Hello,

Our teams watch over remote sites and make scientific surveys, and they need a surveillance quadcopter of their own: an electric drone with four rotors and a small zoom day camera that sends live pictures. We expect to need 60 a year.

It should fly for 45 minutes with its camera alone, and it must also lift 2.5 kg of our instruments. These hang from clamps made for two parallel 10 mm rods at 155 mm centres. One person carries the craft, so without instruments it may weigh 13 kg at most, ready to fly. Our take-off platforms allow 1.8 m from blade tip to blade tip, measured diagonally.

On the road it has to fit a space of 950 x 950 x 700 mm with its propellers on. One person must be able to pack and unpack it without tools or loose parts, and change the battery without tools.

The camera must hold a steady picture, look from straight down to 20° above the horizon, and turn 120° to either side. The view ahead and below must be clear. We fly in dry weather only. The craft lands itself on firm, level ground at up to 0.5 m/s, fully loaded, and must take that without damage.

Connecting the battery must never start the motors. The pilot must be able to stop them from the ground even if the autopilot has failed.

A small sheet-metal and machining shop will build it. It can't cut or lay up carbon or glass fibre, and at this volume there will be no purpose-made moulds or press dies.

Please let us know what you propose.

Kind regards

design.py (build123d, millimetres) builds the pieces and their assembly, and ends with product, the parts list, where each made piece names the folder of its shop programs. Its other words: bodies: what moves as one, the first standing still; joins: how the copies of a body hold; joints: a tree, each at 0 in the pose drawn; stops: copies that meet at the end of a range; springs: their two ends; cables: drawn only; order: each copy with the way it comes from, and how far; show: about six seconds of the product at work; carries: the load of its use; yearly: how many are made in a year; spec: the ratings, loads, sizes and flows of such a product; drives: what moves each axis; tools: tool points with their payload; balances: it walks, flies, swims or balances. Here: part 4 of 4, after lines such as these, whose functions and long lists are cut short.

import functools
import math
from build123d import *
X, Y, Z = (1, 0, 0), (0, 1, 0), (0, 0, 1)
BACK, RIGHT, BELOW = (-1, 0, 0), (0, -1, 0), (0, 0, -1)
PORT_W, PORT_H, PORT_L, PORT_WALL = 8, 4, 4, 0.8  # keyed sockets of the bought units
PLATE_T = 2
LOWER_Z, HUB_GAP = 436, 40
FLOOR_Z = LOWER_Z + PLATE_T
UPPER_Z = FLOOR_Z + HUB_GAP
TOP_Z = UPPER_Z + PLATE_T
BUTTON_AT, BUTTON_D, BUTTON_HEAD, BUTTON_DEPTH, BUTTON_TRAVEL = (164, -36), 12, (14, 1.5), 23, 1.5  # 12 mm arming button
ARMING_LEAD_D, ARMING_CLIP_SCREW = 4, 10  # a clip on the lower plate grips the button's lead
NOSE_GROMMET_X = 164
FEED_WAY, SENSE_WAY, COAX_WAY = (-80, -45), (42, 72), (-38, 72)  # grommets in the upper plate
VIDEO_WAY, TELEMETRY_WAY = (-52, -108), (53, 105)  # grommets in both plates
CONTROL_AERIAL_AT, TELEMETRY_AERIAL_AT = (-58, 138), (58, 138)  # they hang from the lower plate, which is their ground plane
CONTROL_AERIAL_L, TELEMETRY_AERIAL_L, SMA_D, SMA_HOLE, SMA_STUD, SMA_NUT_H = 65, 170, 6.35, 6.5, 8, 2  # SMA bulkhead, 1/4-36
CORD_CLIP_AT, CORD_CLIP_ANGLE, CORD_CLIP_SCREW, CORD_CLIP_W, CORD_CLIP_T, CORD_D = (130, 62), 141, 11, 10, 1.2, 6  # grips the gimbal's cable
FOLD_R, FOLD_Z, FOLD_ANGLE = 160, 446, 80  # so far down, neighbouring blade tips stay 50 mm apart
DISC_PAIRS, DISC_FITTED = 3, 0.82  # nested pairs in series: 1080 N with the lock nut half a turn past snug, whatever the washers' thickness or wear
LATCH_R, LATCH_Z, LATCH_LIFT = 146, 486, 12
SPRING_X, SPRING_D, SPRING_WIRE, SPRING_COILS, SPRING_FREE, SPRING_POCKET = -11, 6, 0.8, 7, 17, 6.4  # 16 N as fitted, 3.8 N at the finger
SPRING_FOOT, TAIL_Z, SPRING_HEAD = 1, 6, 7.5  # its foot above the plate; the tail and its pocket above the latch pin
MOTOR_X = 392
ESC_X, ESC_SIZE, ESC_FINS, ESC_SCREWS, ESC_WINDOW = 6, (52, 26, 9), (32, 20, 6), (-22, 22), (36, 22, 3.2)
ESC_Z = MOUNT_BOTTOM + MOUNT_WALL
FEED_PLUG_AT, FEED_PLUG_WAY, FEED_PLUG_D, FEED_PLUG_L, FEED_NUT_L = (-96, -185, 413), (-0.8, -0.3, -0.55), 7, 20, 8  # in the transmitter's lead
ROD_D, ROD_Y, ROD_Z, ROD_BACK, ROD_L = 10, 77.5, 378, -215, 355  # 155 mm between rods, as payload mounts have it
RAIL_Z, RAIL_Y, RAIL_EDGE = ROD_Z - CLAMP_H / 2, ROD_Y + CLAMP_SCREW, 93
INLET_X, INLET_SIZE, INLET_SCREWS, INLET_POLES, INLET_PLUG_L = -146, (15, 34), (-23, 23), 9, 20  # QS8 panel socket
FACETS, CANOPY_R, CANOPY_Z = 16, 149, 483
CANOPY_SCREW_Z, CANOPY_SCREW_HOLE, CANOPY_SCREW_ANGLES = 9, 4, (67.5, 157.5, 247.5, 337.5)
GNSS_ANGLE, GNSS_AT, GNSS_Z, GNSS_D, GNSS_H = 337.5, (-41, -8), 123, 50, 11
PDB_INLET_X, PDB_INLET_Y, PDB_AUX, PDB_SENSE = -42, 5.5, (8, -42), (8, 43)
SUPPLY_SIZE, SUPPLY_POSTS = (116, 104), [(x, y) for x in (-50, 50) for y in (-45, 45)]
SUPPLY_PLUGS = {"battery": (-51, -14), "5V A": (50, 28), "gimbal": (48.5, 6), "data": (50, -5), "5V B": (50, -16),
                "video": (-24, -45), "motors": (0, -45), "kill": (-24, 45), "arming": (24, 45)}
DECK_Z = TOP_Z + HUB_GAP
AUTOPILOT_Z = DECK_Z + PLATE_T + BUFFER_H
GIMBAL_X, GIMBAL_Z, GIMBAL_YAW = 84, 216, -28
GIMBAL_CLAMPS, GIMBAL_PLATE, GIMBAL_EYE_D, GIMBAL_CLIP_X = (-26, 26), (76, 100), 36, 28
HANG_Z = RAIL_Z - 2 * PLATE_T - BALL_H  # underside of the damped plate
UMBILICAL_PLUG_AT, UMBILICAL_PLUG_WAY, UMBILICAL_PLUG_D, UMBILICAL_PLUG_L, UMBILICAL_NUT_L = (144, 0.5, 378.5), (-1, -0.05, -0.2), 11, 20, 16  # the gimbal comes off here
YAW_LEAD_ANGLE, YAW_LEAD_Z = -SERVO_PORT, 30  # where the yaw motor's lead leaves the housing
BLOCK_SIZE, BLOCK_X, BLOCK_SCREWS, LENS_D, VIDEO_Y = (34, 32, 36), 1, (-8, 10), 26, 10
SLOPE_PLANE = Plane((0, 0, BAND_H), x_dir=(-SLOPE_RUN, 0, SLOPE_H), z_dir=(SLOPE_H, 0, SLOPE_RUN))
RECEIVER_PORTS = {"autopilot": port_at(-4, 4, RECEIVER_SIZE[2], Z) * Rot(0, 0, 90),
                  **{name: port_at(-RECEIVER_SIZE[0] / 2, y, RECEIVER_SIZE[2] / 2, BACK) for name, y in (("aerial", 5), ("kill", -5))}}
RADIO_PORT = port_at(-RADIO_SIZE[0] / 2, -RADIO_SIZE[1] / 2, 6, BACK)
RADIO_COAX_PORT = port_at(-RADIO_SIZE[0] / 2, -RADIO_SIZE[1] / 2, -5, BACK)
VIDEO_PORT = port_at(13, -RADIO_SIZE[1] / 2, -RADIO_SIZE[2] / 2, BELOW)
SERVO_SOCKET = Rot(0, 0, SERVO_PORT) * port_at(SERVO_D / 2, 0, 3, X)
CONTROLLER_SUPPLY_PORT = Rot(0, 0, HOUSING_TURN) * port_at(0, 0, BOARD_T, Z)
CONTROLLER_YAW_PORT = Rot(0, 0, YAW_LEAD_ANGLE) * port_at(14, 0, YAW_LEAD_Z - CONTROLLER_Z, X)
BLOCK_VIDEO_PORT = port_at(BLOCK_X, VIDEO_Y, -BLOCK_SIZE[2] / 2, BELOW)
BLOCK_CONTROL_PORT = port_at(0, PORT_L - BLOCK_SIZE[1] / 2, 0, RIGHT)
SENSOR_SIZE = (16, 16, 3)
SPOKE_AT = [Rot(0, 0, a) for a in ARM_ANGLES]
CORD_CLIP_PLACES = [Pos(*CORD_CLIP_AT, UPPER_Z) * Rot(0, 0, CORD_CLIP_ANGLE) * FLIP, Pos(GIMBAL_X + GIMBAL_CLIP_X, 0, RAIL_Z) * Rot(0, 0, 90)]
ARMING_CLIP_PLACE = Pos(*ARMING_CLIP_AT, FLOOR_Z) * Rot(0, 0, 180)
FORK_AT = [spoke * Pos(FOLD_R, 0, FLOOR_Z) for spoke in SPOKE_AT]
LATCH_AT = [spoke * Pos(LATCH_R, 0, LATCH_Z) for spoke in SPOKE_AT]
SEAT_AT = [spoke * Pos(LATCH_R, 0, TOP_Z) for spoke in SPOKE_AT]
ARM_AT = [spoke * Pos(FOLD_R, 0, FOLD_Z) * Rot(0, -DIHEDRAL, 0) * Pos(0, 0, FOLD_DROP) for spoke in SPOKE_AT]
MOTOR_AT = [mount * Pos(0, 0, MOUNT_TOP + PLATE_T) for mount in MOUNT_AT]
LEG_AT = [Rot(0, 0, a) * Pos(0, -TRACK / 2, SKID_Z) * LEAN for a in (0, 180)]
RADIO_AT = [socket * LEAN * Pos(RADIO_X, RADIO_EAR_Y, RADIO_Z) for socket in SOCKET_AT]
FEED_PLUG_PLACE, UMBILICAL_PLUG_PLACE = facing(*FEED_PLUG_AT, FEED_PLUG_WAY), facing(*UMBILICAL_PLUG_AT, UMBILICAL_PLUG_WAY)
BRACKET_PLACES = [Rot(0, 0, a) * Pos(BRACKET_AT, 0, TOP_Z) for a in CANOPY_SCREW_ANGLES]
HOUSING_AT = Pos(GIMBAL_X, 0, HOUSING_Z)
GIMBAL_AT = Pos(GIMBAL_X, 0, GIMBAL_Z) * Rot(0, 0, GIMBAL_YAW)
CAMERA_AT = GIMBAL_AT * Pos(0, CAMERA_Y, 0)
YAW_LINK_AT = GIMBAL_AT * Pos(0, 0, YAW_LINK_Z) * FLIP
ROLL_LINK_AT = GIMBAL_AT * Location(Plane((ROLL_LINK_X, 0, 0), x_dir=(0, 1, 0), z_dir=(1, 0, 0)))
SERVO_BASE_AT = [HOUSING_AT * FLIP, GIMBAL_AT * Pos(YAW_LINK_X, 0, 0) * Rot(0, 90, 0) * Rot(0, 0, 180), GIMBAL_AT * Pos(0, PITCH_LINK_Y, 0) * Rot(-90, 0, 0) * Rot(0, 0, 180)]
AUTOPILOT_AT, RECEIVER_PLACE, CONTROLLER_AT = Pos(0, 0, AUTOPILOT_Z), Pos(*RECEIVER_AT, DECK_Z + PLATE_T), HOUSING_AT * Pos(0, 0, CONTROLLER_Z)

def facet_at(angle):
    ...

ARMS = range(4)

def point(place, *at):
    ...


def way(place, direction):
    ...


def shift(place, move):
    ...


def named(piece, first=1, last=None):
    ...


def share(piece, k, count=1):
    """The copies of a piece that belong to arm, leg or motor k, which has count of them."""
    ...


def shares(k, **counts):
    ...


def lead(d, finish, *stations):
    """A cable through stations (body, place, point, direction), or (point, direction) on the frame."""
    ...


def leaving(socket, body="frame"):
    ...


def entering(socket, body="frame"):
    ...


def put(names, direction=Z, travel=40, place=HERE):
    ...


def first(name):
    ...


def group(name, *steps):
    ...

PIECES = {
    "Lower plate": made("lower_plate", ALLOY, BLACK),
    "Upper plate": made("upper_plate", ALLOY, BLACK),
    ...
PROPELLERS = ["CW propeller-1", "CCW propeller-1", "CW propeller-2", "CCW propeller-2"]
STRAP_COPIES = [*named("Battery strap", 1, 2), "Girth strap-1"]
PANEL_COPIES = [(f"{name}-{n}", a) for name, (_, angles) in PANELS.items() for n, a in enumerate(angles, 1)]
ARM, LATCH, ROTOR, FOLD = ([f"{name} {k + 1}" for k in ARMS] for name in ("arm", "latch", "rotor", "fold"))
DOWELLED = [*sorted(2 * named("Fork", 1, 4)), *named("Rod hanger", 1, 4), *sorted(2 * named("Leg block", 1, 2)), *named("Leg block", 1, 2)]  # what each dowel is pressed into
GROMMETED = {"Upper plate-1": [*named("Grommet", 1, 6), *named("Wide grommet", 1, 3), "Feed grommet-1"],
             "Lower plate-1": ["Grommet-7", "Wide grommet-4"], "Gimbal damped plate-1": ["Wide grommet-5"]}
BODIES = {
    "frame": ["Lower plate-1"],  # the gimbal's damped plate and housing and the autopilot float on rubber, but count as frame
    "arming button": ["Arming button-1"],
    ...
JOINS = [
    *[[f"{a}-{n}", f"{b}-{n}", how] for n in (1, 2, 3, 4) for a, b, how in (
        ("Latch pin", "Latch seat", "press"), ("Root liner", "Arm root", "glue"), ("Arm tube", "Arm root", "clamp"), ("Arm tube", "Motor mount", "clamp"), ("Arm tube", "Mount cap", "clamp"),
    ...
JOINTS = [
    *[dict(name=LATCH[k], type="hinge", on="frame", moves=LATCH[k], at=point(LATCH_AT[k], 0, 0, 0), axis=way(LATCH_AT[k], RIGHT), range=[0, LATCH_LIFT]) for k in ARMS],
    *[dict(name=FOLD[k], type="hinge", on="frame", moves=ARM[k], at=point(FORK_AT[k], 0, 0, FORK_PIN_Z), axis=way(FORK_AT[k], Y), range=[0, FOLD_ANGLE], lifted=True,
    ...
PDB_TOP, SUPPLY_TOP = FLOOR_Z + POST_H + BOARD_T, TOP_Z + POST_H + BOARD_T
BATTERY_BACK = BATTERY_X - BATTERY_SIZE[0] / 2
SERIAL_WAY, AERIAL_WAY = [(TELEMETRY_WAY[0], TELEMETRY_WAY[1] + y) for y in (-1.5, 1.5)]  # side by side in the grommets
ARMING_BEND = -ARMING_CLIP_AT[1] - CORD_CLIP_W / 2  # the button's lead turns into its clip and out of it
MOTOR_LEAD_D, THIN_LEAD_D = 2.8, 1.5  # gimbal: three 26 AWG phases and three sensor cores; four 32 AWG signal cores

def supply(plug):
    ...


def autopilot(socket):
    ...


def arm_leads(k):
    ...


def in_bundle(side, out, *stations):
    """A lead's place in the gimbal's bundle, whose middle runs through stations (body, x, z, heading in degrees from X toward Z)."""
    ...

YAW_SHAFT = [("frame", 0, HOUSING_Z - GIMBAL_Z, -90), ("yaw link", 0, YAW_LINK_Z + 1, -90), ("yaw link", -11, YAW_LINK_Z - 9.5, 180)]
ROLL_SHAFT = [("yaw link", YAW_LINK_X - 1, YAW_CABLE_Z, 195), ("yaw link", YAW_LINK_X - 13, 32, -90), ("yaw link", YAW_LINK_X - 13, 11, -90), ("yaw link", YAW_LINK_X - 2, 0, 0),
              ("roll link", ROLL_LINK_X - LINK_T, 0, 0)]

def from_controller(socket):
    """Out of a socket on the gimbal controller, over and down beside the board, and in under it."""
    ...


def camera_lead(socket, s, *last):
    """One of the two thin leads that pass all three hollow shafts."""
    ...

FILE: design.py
# Rails:
#   44.4 V from the battery, through its 125 A fuse, the QS8 anti-spark plug (the isolator), an 8 AWG pair and the shunt to the distribution board;
#     from there 10 A in loaded hover and 29 A for seconds, which is its limit, to each speed controller by a 14 AWG pair with an XT60 and an XT30 plug,
#     and 2 A through a 7 A fuse to the supply board: 118 A in all
#   12 V 3 A from the supply board, behind a 2 A fuse of its own: gimbal controller by the umbilical; video transmitter, which feeds the camera by the video lead
#   5 V 3 A twice from the supply board, each behind a 2 A fuse, since either must be able to carry all 1.4 A alone: both inputs of the autopilot, which feeds satellite receiver and telemetry radio
#   5 V from both of these supplies, through diodes and a 0.5 A fuse of its own: control receiver, by two of the five 30 AWG cores in the kill contact's lead
# Each rotor: three 16 AWG phase leads from its speed controller, which has a twisted signal pair from the supply board's gate and feeds the arm's lamp.
# An arm's leads are pushed in through its fork, the XT30 first, and plugged into the controller before the motor plate closes the bay and the arm goes on the hub.
#   Over the fold they slide in a braided sleeve, which isn't drawn
# Each gimbal motor and its angle sensor, the camera's attitude sensor, and the camera's zoom and focus: one lead each from the gimbal controller, through the hollow shafts.
#   They are threaded inward, small plug first and the motors' before the thin ones, and wait in the open housing for the controller.
# The gimbal controller has the autopilot's serial line in the umbilical. The control receiver has two cores to the autopilot, and both radios a coaxial lead to an aerial.
# The satellite receiver's lead is long enough to set the canopy down beside the hub. Cable ties and the small plugs that go into the sockets aren't drawn
# Stop: the four motor signals pass a gate on the supply board, which is open only while two latches are set, one by the arming switch and one by the receiver's kill contact.
#   A contact that is found set at power-up sets its latch only after it has been released.
#   Either, thrown over for 0.1 s, stops the drives whatever the autopilot does; the kill contact is worked from a distance. Both are changeover contacts with three cores each,
#   and a lead that comes loose or breaks leaves its latch as it is, so that the craft flies on but doesn't arm again. There are no brakes or fans.
CABLES = [
    *[cable for k in ARMS for cable in arm_leads(k)],
    *[cable for s, colour in ((1, "red silicone"), (-1, "black silicone")) for cable in (
        lead(6, colour, ((BATTERY_BACK, INLET_POLES * s, 382), BACK), ((INLET_X, INLET_POLES * s, FLOOR_Z - 8 - INLET_PLUG_L), Z)),
        lead(6, colour, ((INLET_X, INLET_POLES * s, FLOOR_Z + 8), Z), ((INLET_X + 24, INLET_POLES * s, 471), X), ((PDB_INLET_X - 22, PDB_INLET_Y * s, 472), X),
             ((PDB_INLET_X, PDB_INLET_Y * s, PDB_TOP), BELOW)))],
    lead(3.5, "black silicone", ((*PDB_AUX, PDB_TOP), Z), ((-10, -44, 469), BACK), ((-64, -45, 463), BACK), ((*FEED_WAY, UPPER_Z), Z), ((*FEED_WAY, 498), Z), ((-66, -29, 515), (1, 1, 0)),
         entering(supply("battery"))),
    lead(2.5, "grey silicone", ((*PDB_SENSE, PDB_TOP), Z), ((22, 58, 465), (1, 1, 0)), ((*SENSE_WAY, UPPER_Z), Z), ((*SENSE_WAY, 520), Z),
         ((20, 52, 542), (-0.8, -1, 0)), entering(autopilot("sense"))),
    *[lead(2.5, "red silicone", leaving(supply(rail)), ((60, y, DECK_Z), Z), ((60, y, DECK_Z + 8), Z), entering(autopilot(rail))) for rail, y in (("5V A", 16), ("5V B", -16))],
    lead(2, "grey silicone", leaving(supply("data")), ((60, -5, DECK_Z), Z), ((60, -5, DECK_Z + 8), Z), entering(autopilot("data"))),
    lead(3.5, "white silicone", leaving(autopilot("motors")), ("frame", autopilot("motors"), (0, 0, PORT_L), Z), ((0, -45, DECK_Z + 2), BELOW), entering(supply("motors"))),
    *[lead(1.3, f"{colour} silicone", ("frame", RECEIVER_PLACE * RECEIVER_PORTS["autopilot"], (x, 0, 0), Z), ("frame", autopilot("receiver"), (x, 0, 19), BELOW),
           ("frame", autopilot("receiver"), (x, 0, 0), BELOW)) for x, colour in ((-1.5, "black"), (1.5, "white"))],
    lead(2, "red silicone", leaving(RECEIVER_PLACE * RECEIVER_PORTS["kill"]), ((-40, 39, 528), (-1, -0.3, 0)), ((-54, 31, 529), (-1, -1, 0)), ((-60, 25, DECK_Z + 1), BELOW),
         ((-52, 30, 513), (1, 0.6, 0)), ((-33, 40, 513), (1, 0.6, 0)), entering(supply("kill"))),
    lead(1.8, "black rubber", leaving(RECEIVER_PLACE * RECEIVER_PORTS["aerial"]), ((-33, 62, 526), (-0.5, 1, -0.4)), ((*COAX_WAY, 508), BELOW), ((*COAX_WAY, UPPER_Z), BELOW),
         ((-42, 86, 466), (-0.3, 1, 0)), ((-54, 124, 464), (-0.3, 1, 0)), ((*CONTROL_AERIAL_AT, LOWER_Z + SMA_STUD), BELOW)),
    lead(ARMING_LEAD_D, "#b9b9c4 rubber", ((*BUTTON_AT, TOP_Z - BUTTON_DEPTH), BELOW),
         *[("frame", ARMING_CLIP_PLACE * Pos(0, end * CORD_CLIP_W / 2, CORD_CLIP_T + ARMING_LEAD_D / 2 + ARMING_BEND) * Rot(a, 0, 0), (0, 0, -ARMING_BEND), RIGHT)
           for end, angles in ((1, (90, 45, 0)), (-1, (0, -45, -90))) for a in angles],
         ((NOSE_GROMMET_X, 0, TOP_Z + 6), Z), ((CANOPY_R, 0, 509), (-1, 0, 0.3)), ((90, 26, 513), (-1, 0.3, 0)), ((42, 37, 513), (-1, 0.35, 0)), entering(supply("arming"))),
    lead(3, "black silicone", ("frame", facet_at(GNSS_ANGLE), (*GNSS_AT, GNSS_Z), BELOW), ("frame", facet_at(GNSS_ANGLE), (*GNSS_AT, 96), BELOW), ((70, -78, 560), (-1, -0.6, 0)),
         ((-30, -100, 558), (-1, 0.3, 0)), ((-104, 0, 558), Y), ((0, 104, 558), X), ((92, 36, 550), RIGHT), ((64, 5, AUTOPILOT_Z + 12), BACK), entering(autopilot("GNSS"))),
    lead(2.5, "black silicone", leaving(autopilot("telemetry")), ((42, 82, 540), (0.3, 1, -0.3)), ((*SERIAL_WAY, 500), BELOW), ((*SERIAL_WAY, LOWER_Z - 2), BELOW),
         ((74, 140, 404), (0.4, 1, -0.4)), ("frame", RADIO_AT[1] * RADIO_PORT, (-12, 0, 22), X), entering(RADIO_AT[1] * RADIO_PORT)),
    lead(1.8, "black rubber", ((*TELEMETRY_AERIAL_AT, LOWER_Z + SMA_STUD), Z), ((61, 124, 460), (-0.3, -1, 0)), ((*AERIAL_WAY, 444), BELOW), ((*AERIAL_WAY, LOWER_Z - 2), BELOW),
         ((68, 126, 420), (1, 1, -0.6)), ((86, 160, 394), (0.1, 1, -0.6)), ("frame", RADIO_AT[1] * RADIO_COAX_PORT, (-12, 0, 22), X), entering(RADIO_AT[1] * RADIO_COAX_PORT)),
    lead(2.5, "black silicone", leaving(supply("video")), ((-32, -64, 511), (-0.4, -1, 0)), ((*VIDEO_WAY, 486), BELOW), ((*VIDEO_WAY, LOWER_Z - 2), BELOW), ((-56, -130, 420), RIGHT),
         ((-62, -164, 427), (-0.5, -1, 0.1)), *[("frame", FEED_PLUG_PLACE, (0, 0, z), Z) for z in (-FEED_PLUG_L, -2)]),
    lead(2.5, "black silicone", *[("frame", FEED_PLUG_PLACE, (0, 0, z), Z) for z in (-1, FEED_NUT_L)], ((-127, -192, 388), (-0.1, 0, -1)),
         ((-122, -191.5, 377), (1, 0, -1)), ((-110, -191, 373), X), ((-91, -189, 384), (1, 0, 0.7)), entering(RADIO_AT[0] * RADIO_PORT)),
    lead(CORD_D, "black rubber", ((SUPPLY_SIZE[0] / 2, SUPPLY_PLUGS["gimbal"][1], SUPPLY_TOP + 3.5), X), ((90, 13, 481), (1, 0.6, -0.7)), ((110, 36, 472), (0.7, 1, 0)),
         *[("frame", CORD_CLIP_PLACES[0], (0, y, CORD_CLIP_T + CORD_D / 2), Y) for y in (-5, 5)], ((164, 88, 461), (1, 0.3, -0.3)), ((211, 85, 446), (1, -0.25, -0.25)),
         ((262, 71, 436), (1, -0.45, -0.3)), ((282, 50, 422), (0, -1, -0.7)), ((258, 29, 405), (-1, -0.5, -0.35)), ((210, 11, 394), (-1, -0.3, -0.2)),
         *[("frame", UMBILICAL_PLUG_PLACE, (0, 0, z), Z) for z in (-UMBILICAL_PLUG_L, -2)]),
    lead(CORD_D, "black rubber", *[("frame", UMBILICAL_PLUG_PLACE, (0, 0, z), Z) for z in (-1, UMBILICAL_NUT_L)],
         *[((GIMBAL_X + GIMBAL_CLIP_X + x, 0, RAIL_Z + CORD_CLIP_T + CORD_D / 2), BACK) for x in (6, -7)], ((GIMBAL_X, 0, HANG_Z + PLATE_T), BELOW),
         entering(CONTROLLER_AT * CONTROLLER_SUPPLY_PORT)),
    lead(MOTOR_LEAD_D, "black silicone", leaving(CONTROLLER_AT * CONTROLLER_YAW_PORT), *[("frame", HOUSING_AT * Rot(0, 0, YAW_LEAD_ANGLE), at, toward) for at, toward in (
        ((34, 0, YAW_LEAD_Z), X), ((54, 0, 10), BELOW), ((40, 0, -5), BACK))], entering(SERVO_BASE_AT[0] * SERVO_SOCKET)),
    lead(MOTOR_LEAD_D, "black silicone", *from_controller("roll"), *in_bundle(-1.45, 0, *YAW_SHAFT), ("yaw link", GIMBAL_AT, (-44, -14, 50), (-1, -0.8, -0.4)),
         ("yaw link", SERVO_BASE_AT[1] * SERVO_SOCKET, (0, 0, 14), BELOW), entering(SERVO_BASE_AT[1] * SERVO_SOCKET, "yaw link")),
    lead(MOTOR_LEAD_D, "black silicone", *from_controller("pitch"), *in_bundle(1.45, 0, *YAW_SHAFT, *ROLL_SHAFT), ("roll link", GIMBAL_AT, (-39.5, -8, 2.5), (0, -1, 0.6)),
         ("roll link", GIMBAL_AT, (-37, -19, 13), (0.5, -0.7, 0.8)), ("roll link", GIMBAL_AT, (-26, -24, 17), (1, -0.2, -0.3)), entering(SERVO_BASE_AT[2] * SERVO_SOCKET, "roll link")),
    camera_lead("sensor", 1, ("camera", CAMERA_AT, (-5.5, -17.5, 1), BACK), ("camera", CAMERA_AT, (-15, -17.5, 1), BACK), ("camera", CAMERA_AT, (-22, -SENSOR_SIZE[0] / 2, 0), Y)),
    camera_lead("camera", -1, entering(CAMERA_AT * BLOCK_CONTROL_PORT, "camera")),
    lead(4.5, "black rubber", leaving(CAMERA_AT * BLOCK_VIDEO_PORT, "camera"), ("camera", CAMERA_AT, (BLOCK_X, VIDEO_Y, -27), BELOW), ((48, -26, 163), (-1, -0.7, -0.3)),
         ((6, -60, 155), (-1, -0.9, 0.15)), ((-25, -92, 180), (-0.5, -0.8, 1)), ((-35, -125, 240), (0, -0.45, 1)), ((-27, -176, 322), (0.05, -0.45, 1)), entering(RADIO_AT[0] * VIDEO_PORT)),
]


def dowels_of(block):
    return [f"Dowel-{n}" for n, name in enumerate(DOWELLED, 1) if name == block]


def leg_steps(k):
    leg, n = LEG_AT[k], k + 1
    radio = [["Video transmitter-1", "Video socket-1"], ["Telemetry radio-1"]][k]
    return group(f"leg {n}", first(f"Tee-{n}"), put(f"Skid-{n}", X, 280, leg), put(f"Index screw-{8 + n}", Y, 12, leg), put(f"Leg-{n}", Z, 30, leg), put(f"Leg socket-{n}", Z, 80, leg),
                 put(shares(k, Tee_bolt=1, Leg_bolt=2), RIGHT, 50, leg), put(shares(k, Tee_nut=1, Leg_nut=2), Y, 15, leg),
                 put(f"Front skid cap-{n}", X), put(f"Rear skid cap-{n}", BACK), put(radio, RIGHT, 40, leg), put(share("Radio screw", k, 2), Y, 15, leg))


# The XT30's way out of its socket: under the cap's wall, then through tube, liner and fork grommet
PLUG_RISE = -(ESC_Z + ESC_SIZE[2] / 2) / 2
PLUG_WAY_OUT = [(-PORT_L - 0.5, 0, 0), (0, 0, PLUG_RISE), (-30, 0, 0), (0, 0, PLUG_RISE), (-MOTOR_X, 0, 0)]


def arm_steps(k):
    arm, fork, n = ARM_AT[k], FORK_AT[k], k + 1
    motor = shares(k, Motor_base=1, Motor_stator=1, Motor_bearing=2, Motor_bell=1, Motor_magnet_ring=1, Motor_circlip=1)
    (at_root, at_mount), washers = share("Index screw", k, 2), share("Friction washer", k, 2)
    return [group(f"motor {n}", first(f"Motor plate-{n}"), put(motor, Z, 20, arm), put(share("Motor screw", k, 4), BELOW, 15, arm)),
            group(f"fork {n}", first(f"Fork-{n}"), put(dowels_of(f"Fork-{n}"), BELOW, 10), put(f"Fork grommet-{n}", BACK, 10, fork)),
            group(f"arm {n}", first(f"Arm root-{n}"), put(f"Root liner-{n}", X, 80, arm), put(f"Arm tube-{n}", X, 65, arm), put([at_root, *share("Root clamp screw", k, 2)], Y, 25, arm),
                  put(f"Motor mount-{n}", BELOW, 25, arm), put(at_mount, BELOW, 10, arm), put(f"Mount cap-{n}", Z, 25, arm), put(share("Mount cap bolt", k, 4), Z, 30, arm),
                  put(f"Arm lamp-{n}", Z, 10, arm), put(f"Speed controller-{n}", Z, 30, arm), put(share("Speed controller screw", k, 2), BELOW, 15, arm),
                  put(washers[0], Y, 10, fork), put(washers[1], RIGHT, 10, fork), put(f"@fork {n}", BACK, 45, fork), put(f"Fold pin-{n}", Y, 60, fork),
                  *[put(copy, RIGHT, 10, fork) for copy in shares(k, Disc_spring=2 * DISC_PAIRS, Fold_pin_washer=1)], put(f"Fold pin nut-{n}", RIGHT, 15, fork),
                  {"put": [f"Controller plug-{n}"], "path": [shift(arm, move) for move in PLUG_WAY_OUT]},
                  put(f"@motor {n}", Z, 30, arm), put(share("Motor plate bolt", k, 4), Z, 45, arm), put(f"Motor lead bush-{n}", Y, 10, arm))]


def latch_steps(k):
    seat, n = SEAT_AT[k], k + 1
    return group(f"latch {n}", first(f"Latch seat-{n}"), put(f"Latch spring-{n}", Z, 10), put(f"Latch-{n}", Z, 25), put(f"Latch pin-{n}", Y, 25, seat))


def bush_steps(k, place):
    bushes = share("Link bush", k, 3)
    return [put(bushes[0], Z, 6, place), put(bushes[1:], BACK, 6, place)]


def servo(k):
    return shares(k, Gimbal_motor_base=1, Gimbal_motor_stator=1, Gimbal_motor_bell=1)


ORDER = [
    *[leg_steps(k) for k in (0, 1)], *[step for k in ARMS for step in arm_steps(k)], *[latch_steps(k) for k in ARMS],
    *[group(f"block {n}", first(f"Leg block-{n}"), put(dowels_of(f"Leg block-{n}")[:2], BELOW, 10), put(dowels_of(f"Leg block-{n}")[2], Z, 10)) for n in (1, 2)],
    *[group(f"hanger {n}", first(f"Rod hanger-{n}"), put(dowels_of(f"Rod hanger-{n}"), Z, 10)) for n in (1, 2, 3, 4)],
    *[group(f"bracket {k + 1}", first(f"Canopy bracket-{k + 1}"), put(f"Bracket nut-{k + 1}", BACK, 6, BRACKET_PLACES[k])) for k in ARMS],
    group("distribution board", first("Distribution board-1"), put(named("Arm socket", 1, 4), Z, 10)),
    group("upper plate", first("Upper plate-1"), put(GROMMETED["Upper plate-1"], Z, 10), put(["Arming switch-1", "Arming button-1"], Z, 30), put("Arming switch nut-1", BELOW, 30),
          put("Cord clip-1", BELOW, 10), put("Cord clip screw-1", Z, 15), put("Cord clip washer-1", BELOW, 10), put("Cord clip nut-1", BELOW, 10),
          put(named("Board post", 5, 8) + named("Spacer", 5, 8) + ["Canopy key-1"], Z, 10),
          put(named("Board post screw", 5, 8) + named("Deck screw", 1, 4) + ["Canopy key screw-1"], BELOW, 15)),
    group("deck", first("Deck-1"), put(named("Autopilot buffer", 1, 4), Z, 10), put("Autopilot-1", Z, 20), put("Control receiver-1", Z, 30)),
    group("canopy", first("Canopy ring-1"), *[put(copy, X, 20, facet_at(a)) for copy, a in PANEL_COPIES], put("Crown-1", Z, 10),
          put("Antenna pedestal-1", Z, 20, facet_at(GNSS_ANGLE) * SLOPE_PLANE.location), put("Satellite receiver-1", Z, 10)),
    group("tray", first("Battery tray-1"), put(named("Battery pad", 1, 2), Z, 90), put(named("Rod clamp", 1, 2) + named("Rod clamp", 5, 6), Z, 10), put(named("Tray screw", 1, 4), BELOW, 25)),
    group("camera", first("Camera case-1"), put("Camera attitude sensor-1", X, 60, GIMBAL_AT), put(servo(2), RIGHT, 20, GIMBAL_AT), put(share("Gimbal bell screw", 2, 4), Y, 60, GIMBAL_AT),
          put("Camera block-1", X, 50, GIMBAL_AT), put(named("Camera screw", 1, 2), BELOW, 20), put("Camera bezel-1", X, 10, GIMBAL_AT), put(named("Bezel screw", 1, 4), X, 12, GIMBAL_AT)),
    group("housing", first("Gimbal housing-1"), put(named("Housing insert", 1, 8), Z, 50), put(servo(0), BELOW, 25), put(share("Gimbal base screw", 0, 4), Z, 70)),
    group("damped plate", first("Gimbal damped plate-1"), put(GROMMETED["Gimbal damped plate-1"], Z, 12)),
    group("top plate", first("Gimbal top plate-1"), put("Cord clip-2", Z, 10), put("Cord clip washer-2", Z, 10), put("Cord clip screw-2", Z, 15), put("Cord clip nut-2", BELOW, 10),
          put(named("Retainer bolt", 1, 2), Z, 35), put(named("Retainer nut", 1, 2), BELOW, 35),
          put(named("Rod clamp", 3, 4) + named("Rod clamp", 7, 8), Z, 10), put(named("Gimbal screw", 1, 4), BELOW, 25)),
    group("yaw link", first("Yaw link-1"), *bush_steps(0, YAW_LINK_AT), put("Yaw stop screw-1", BELOW, 12), put("Yaw stop nut-1", Z, 10),
          put("Roll stop-1", X, 10, GIMBAL_AT), put("Stop screw-1", BACK, 15, GIMBAL_AT)),
    group("roll link", first("Roll link-1"), *bush_steps(1, ROLL_LINK_AT), put(servo(1), BACK, 20, GIMBAL_AT), put(share("Gimbal bell screw", 1, 4), X, 70, GIMBAL_AT),
          put("Pitch stop-1", Y, 10, GIMBAL_AT), put("Stop screw-2", RIGHT, 15, GIMBAL_AT)),
    group("gimbal", first("@housing"), put("@yaw link", BELOW, 30), put(share("Gimbal bell screw", 0, 4), BELOW, 20), put("@roll link", X, 90, GIMBAL_AT),
          put(share("Gimbal base screw", 1, 4), BACK, 12, GIMBAL_AT),
          put("@camera", X, 70, GIMBAL_AT), put(share("Gimbal base screw", 2, 4), RIGHT, 12, GIMBAL_AT),
          put("Gimbal controller-1", Z, 50), put(named("Housing screw", 5, 8), Z, 50),  # over the threaded leads, which are plugged in before the housing is closed
          put("@damped plate", Z, 10), put(named("Housing screw", 1, 4), Z, 12), put(named("Damper ball", 1, 4), Z, 12), put("@top plate", Z, 35),
          put(named("Retainer washer", 1, 2), BELOW, 12), put(named("Retainer nut", 3, 4), BELOW, 12)),
    # The clamps stand square on tray and top plate, their screws only started, until the rods are through
    group("rails", first("@tray"), put(named("Rod", 1, 2), BACK, 260), put("@gimbal", X, 110), put(["@hanger 1", "@hanger 3"], BACK, 100), put(["@hanger 2", "@hanger 4"], X, 20),
          put(named("Hanger clamp screw", 1, 2), RIGHT, 20), put(named("Hanger clamp screw", 3, 4), Y, 20)),

    first("Lower plate-1"),
    put(GROMMETED["Lower plate-1"], Z, 10), put(["Control aerial-1", "Telemetry aerial-1"], BELOW, 15), put(named("Aerial nut", 1, 2), Z, 10),
    put(named("Spacer", 1, 4) + named("Board post", 1, 4) + ["@block 1", "@block 2"], Z, 10), put(named("Lower hub screw", 17, 20) + named("Board post screw", 1, 4), BELOW, 15),
    put(["@leg 1", "@leg 2"], BELOW, 30), put(named("Leg socket washer", 1, 8), BELOW, 10), put(named("Leg socket screw", 1, 8), BELOW, 25),
    put([f"@arm {k + 1}" for k in ARMS], Z, 50), put(named("Lower hub screw", 1, 16), BELOW, 15),
    put(["@distribution board", "Battery socket-1"], Z, 50),  # one loom, with the 8 AWG pair soldered between them
    put(named("Board screw", 1, 4), Z, 15), put(named("Battery socket screw", 1, 2), BELOW, 15), *[put(f"Arm plug-{k + 1}", X, 12, SPOKE_AT[k]) for k in ARMS],
    put("@rails", BELOW, 30), put(named("Hanger screw", 1, 8), Z, 15),
    put("@upper plate", Z, 40), put(named("Upper hub screw", 1, 16), Z, 15),
    put("Arming clip-1", X, 40), put("Cord clip screw-3", BELOW, 15), put("Cord clip washer-3", Z, 10), put("Cord clip nut-3", Z, 10),
    put([f"@latch {k + 1}" for k in ARMS], Z, 25), put(named("Latch seat screw", 1, 8), Z, 20),
    put([f"@bracket {k + 1}" for k in ARMS], Z, 25), put(named("Bracket screw", 1, 4), Z, 35),
    put("Supply board-1", Z, 45), put(named("Board screw", 5, 8), Z, 15), put("@deck", Z, 20), put(named("Deck screw", 5, 8), Z, 15),
    put(["Feed plug-1", "Feed plug nut-1"], RIGHT, 20), put(["Umbilical plug-1", "Umbilical plug nut-1"], X, 40),
    put("@canopy", Z, 100), *[put(f"Canopy screw-{n}", X, 12, facet_at(a)) for n, a in enumerate(CANOPY_SCREW_ANGLES, 1)],
    put("Battery-1", BACK, 260), {"put": STRAP_COPIES, "in_place": "tied"}, put("Battery plug-1", BELOW, 20),
    *[put(names, Z, 20, MOTOR_AT[k]) for k in ARMS for names in (PROPELLERS[k], share("Propeller washer", k), share("Propeller screw", k, 2))],
]


def spin(turns):
    """Neighbouring rotors turn opposite ways."""
    return {ROTOR[k]: 360 * turns * (1 if k % 2 else -1) for k in ARMS}


product = {
    "name": "Surveillance quadcopter",
    "yearly": 60,
    "pieces": PIECES,
    "bodies": BODIES,
    "joins": JOINS,
    "joints": JOINTS,
    "stops": [dict(joint=joint, at=at, between=[f"{a}-{k + 1}", f"{b}-{k + 1}"]) for k in ARMS for joint, at, a, b in (
        (LATCH[k], 0, "Latch", "Arm root"), (LATCH[k], LATCH_LIFT, "Latch", "Latch seat"), (FOLD[k], 0, "Arm root", "Fork"), (FOLD[k], FOLD_ANGLE, "Arm root", "Fork"))],
    "springs": [{"copy": f"Latch spring-{k + 1}", "from": ["frame", point(SEAT_AT[k], SPRING_X, 0, SPRING_FOOT)], "to": [LATCH[k], point(LATCH_AT[k], SPRING_X, 0, SPRING_HEAD)]} for k in ARMS],
    "drives": [
        *[dict(joint=ROTOR[k], by=[f"Motor base-{k + 1}", f"Motor bell-{k + 1}"], rated=1.05, peak=1.7, speed=6000 * 6, brake=False) for k in ARMS],  # 0.06 N m an ampere; loaded hover takes 0.85
        *[dict(joint=f"camera {axis}", by=[f"Gimbal motor base-{n}", f"Gimbal motor bell-{n}"], rated=0.1, peak=0.2, speed=120, brake=False) for n, axis in enumerate(("yaw", "roll", "pitch"), 1)],
    ],
    "tools": [dict(on="Rod-1", at=[0, -ROD_Y, ROD_Z], payload_kg=1.25), dict(on="Rod-2", at=[0, ROD_Y, ROD_Z], payload_kg=1.25)],
    "balances": True,
    "cables": CABLES,
    "order": ORDER,
    "show": [
        {"move": spin(1), "seconds": 1},
        {"move": {**spin(4), "camera yaw": 110, "camera pitch": 35}, "seconds": 1.5, "steady": True},
        {"move": {**spin(8), "camera yaw": -70, "camera pitch": 80, "camera roll": 25}, "seconds": 2, "steady": True},
        {"move": {**spin(10), "camera yaw": -30, "camera pitch": -10, "camera roll": -25}, "seconds": 1, "steady": True},
        {"move": {**spin(11), "camera yaw": 0, "camera pitch": 0, "camera roll": 0}, "seconds": 1},
    ],
    "carries": [{"on": ["Rod-1", "Rod-2"], "newtons": 25}],
    "spec": {
        "grams": 10000,
        "volts": 44.4, "watts": 1370, "run_hours": 0.65,  # hovering at 11.35 kg, down to a fifth of the pack's 1110 Wh; with the full payload 1830 W and 29 min
        # Thrust at the current limit on a full pack; at 44.4 V it is 62 N, 1.8 times the loaded weight in all
        "loads": [{"on": f"Motor plate-{k + 1}", "newtons": 70, "way": way(MOTOR_AT[k], Z)} for k in ARMS],
    },
}
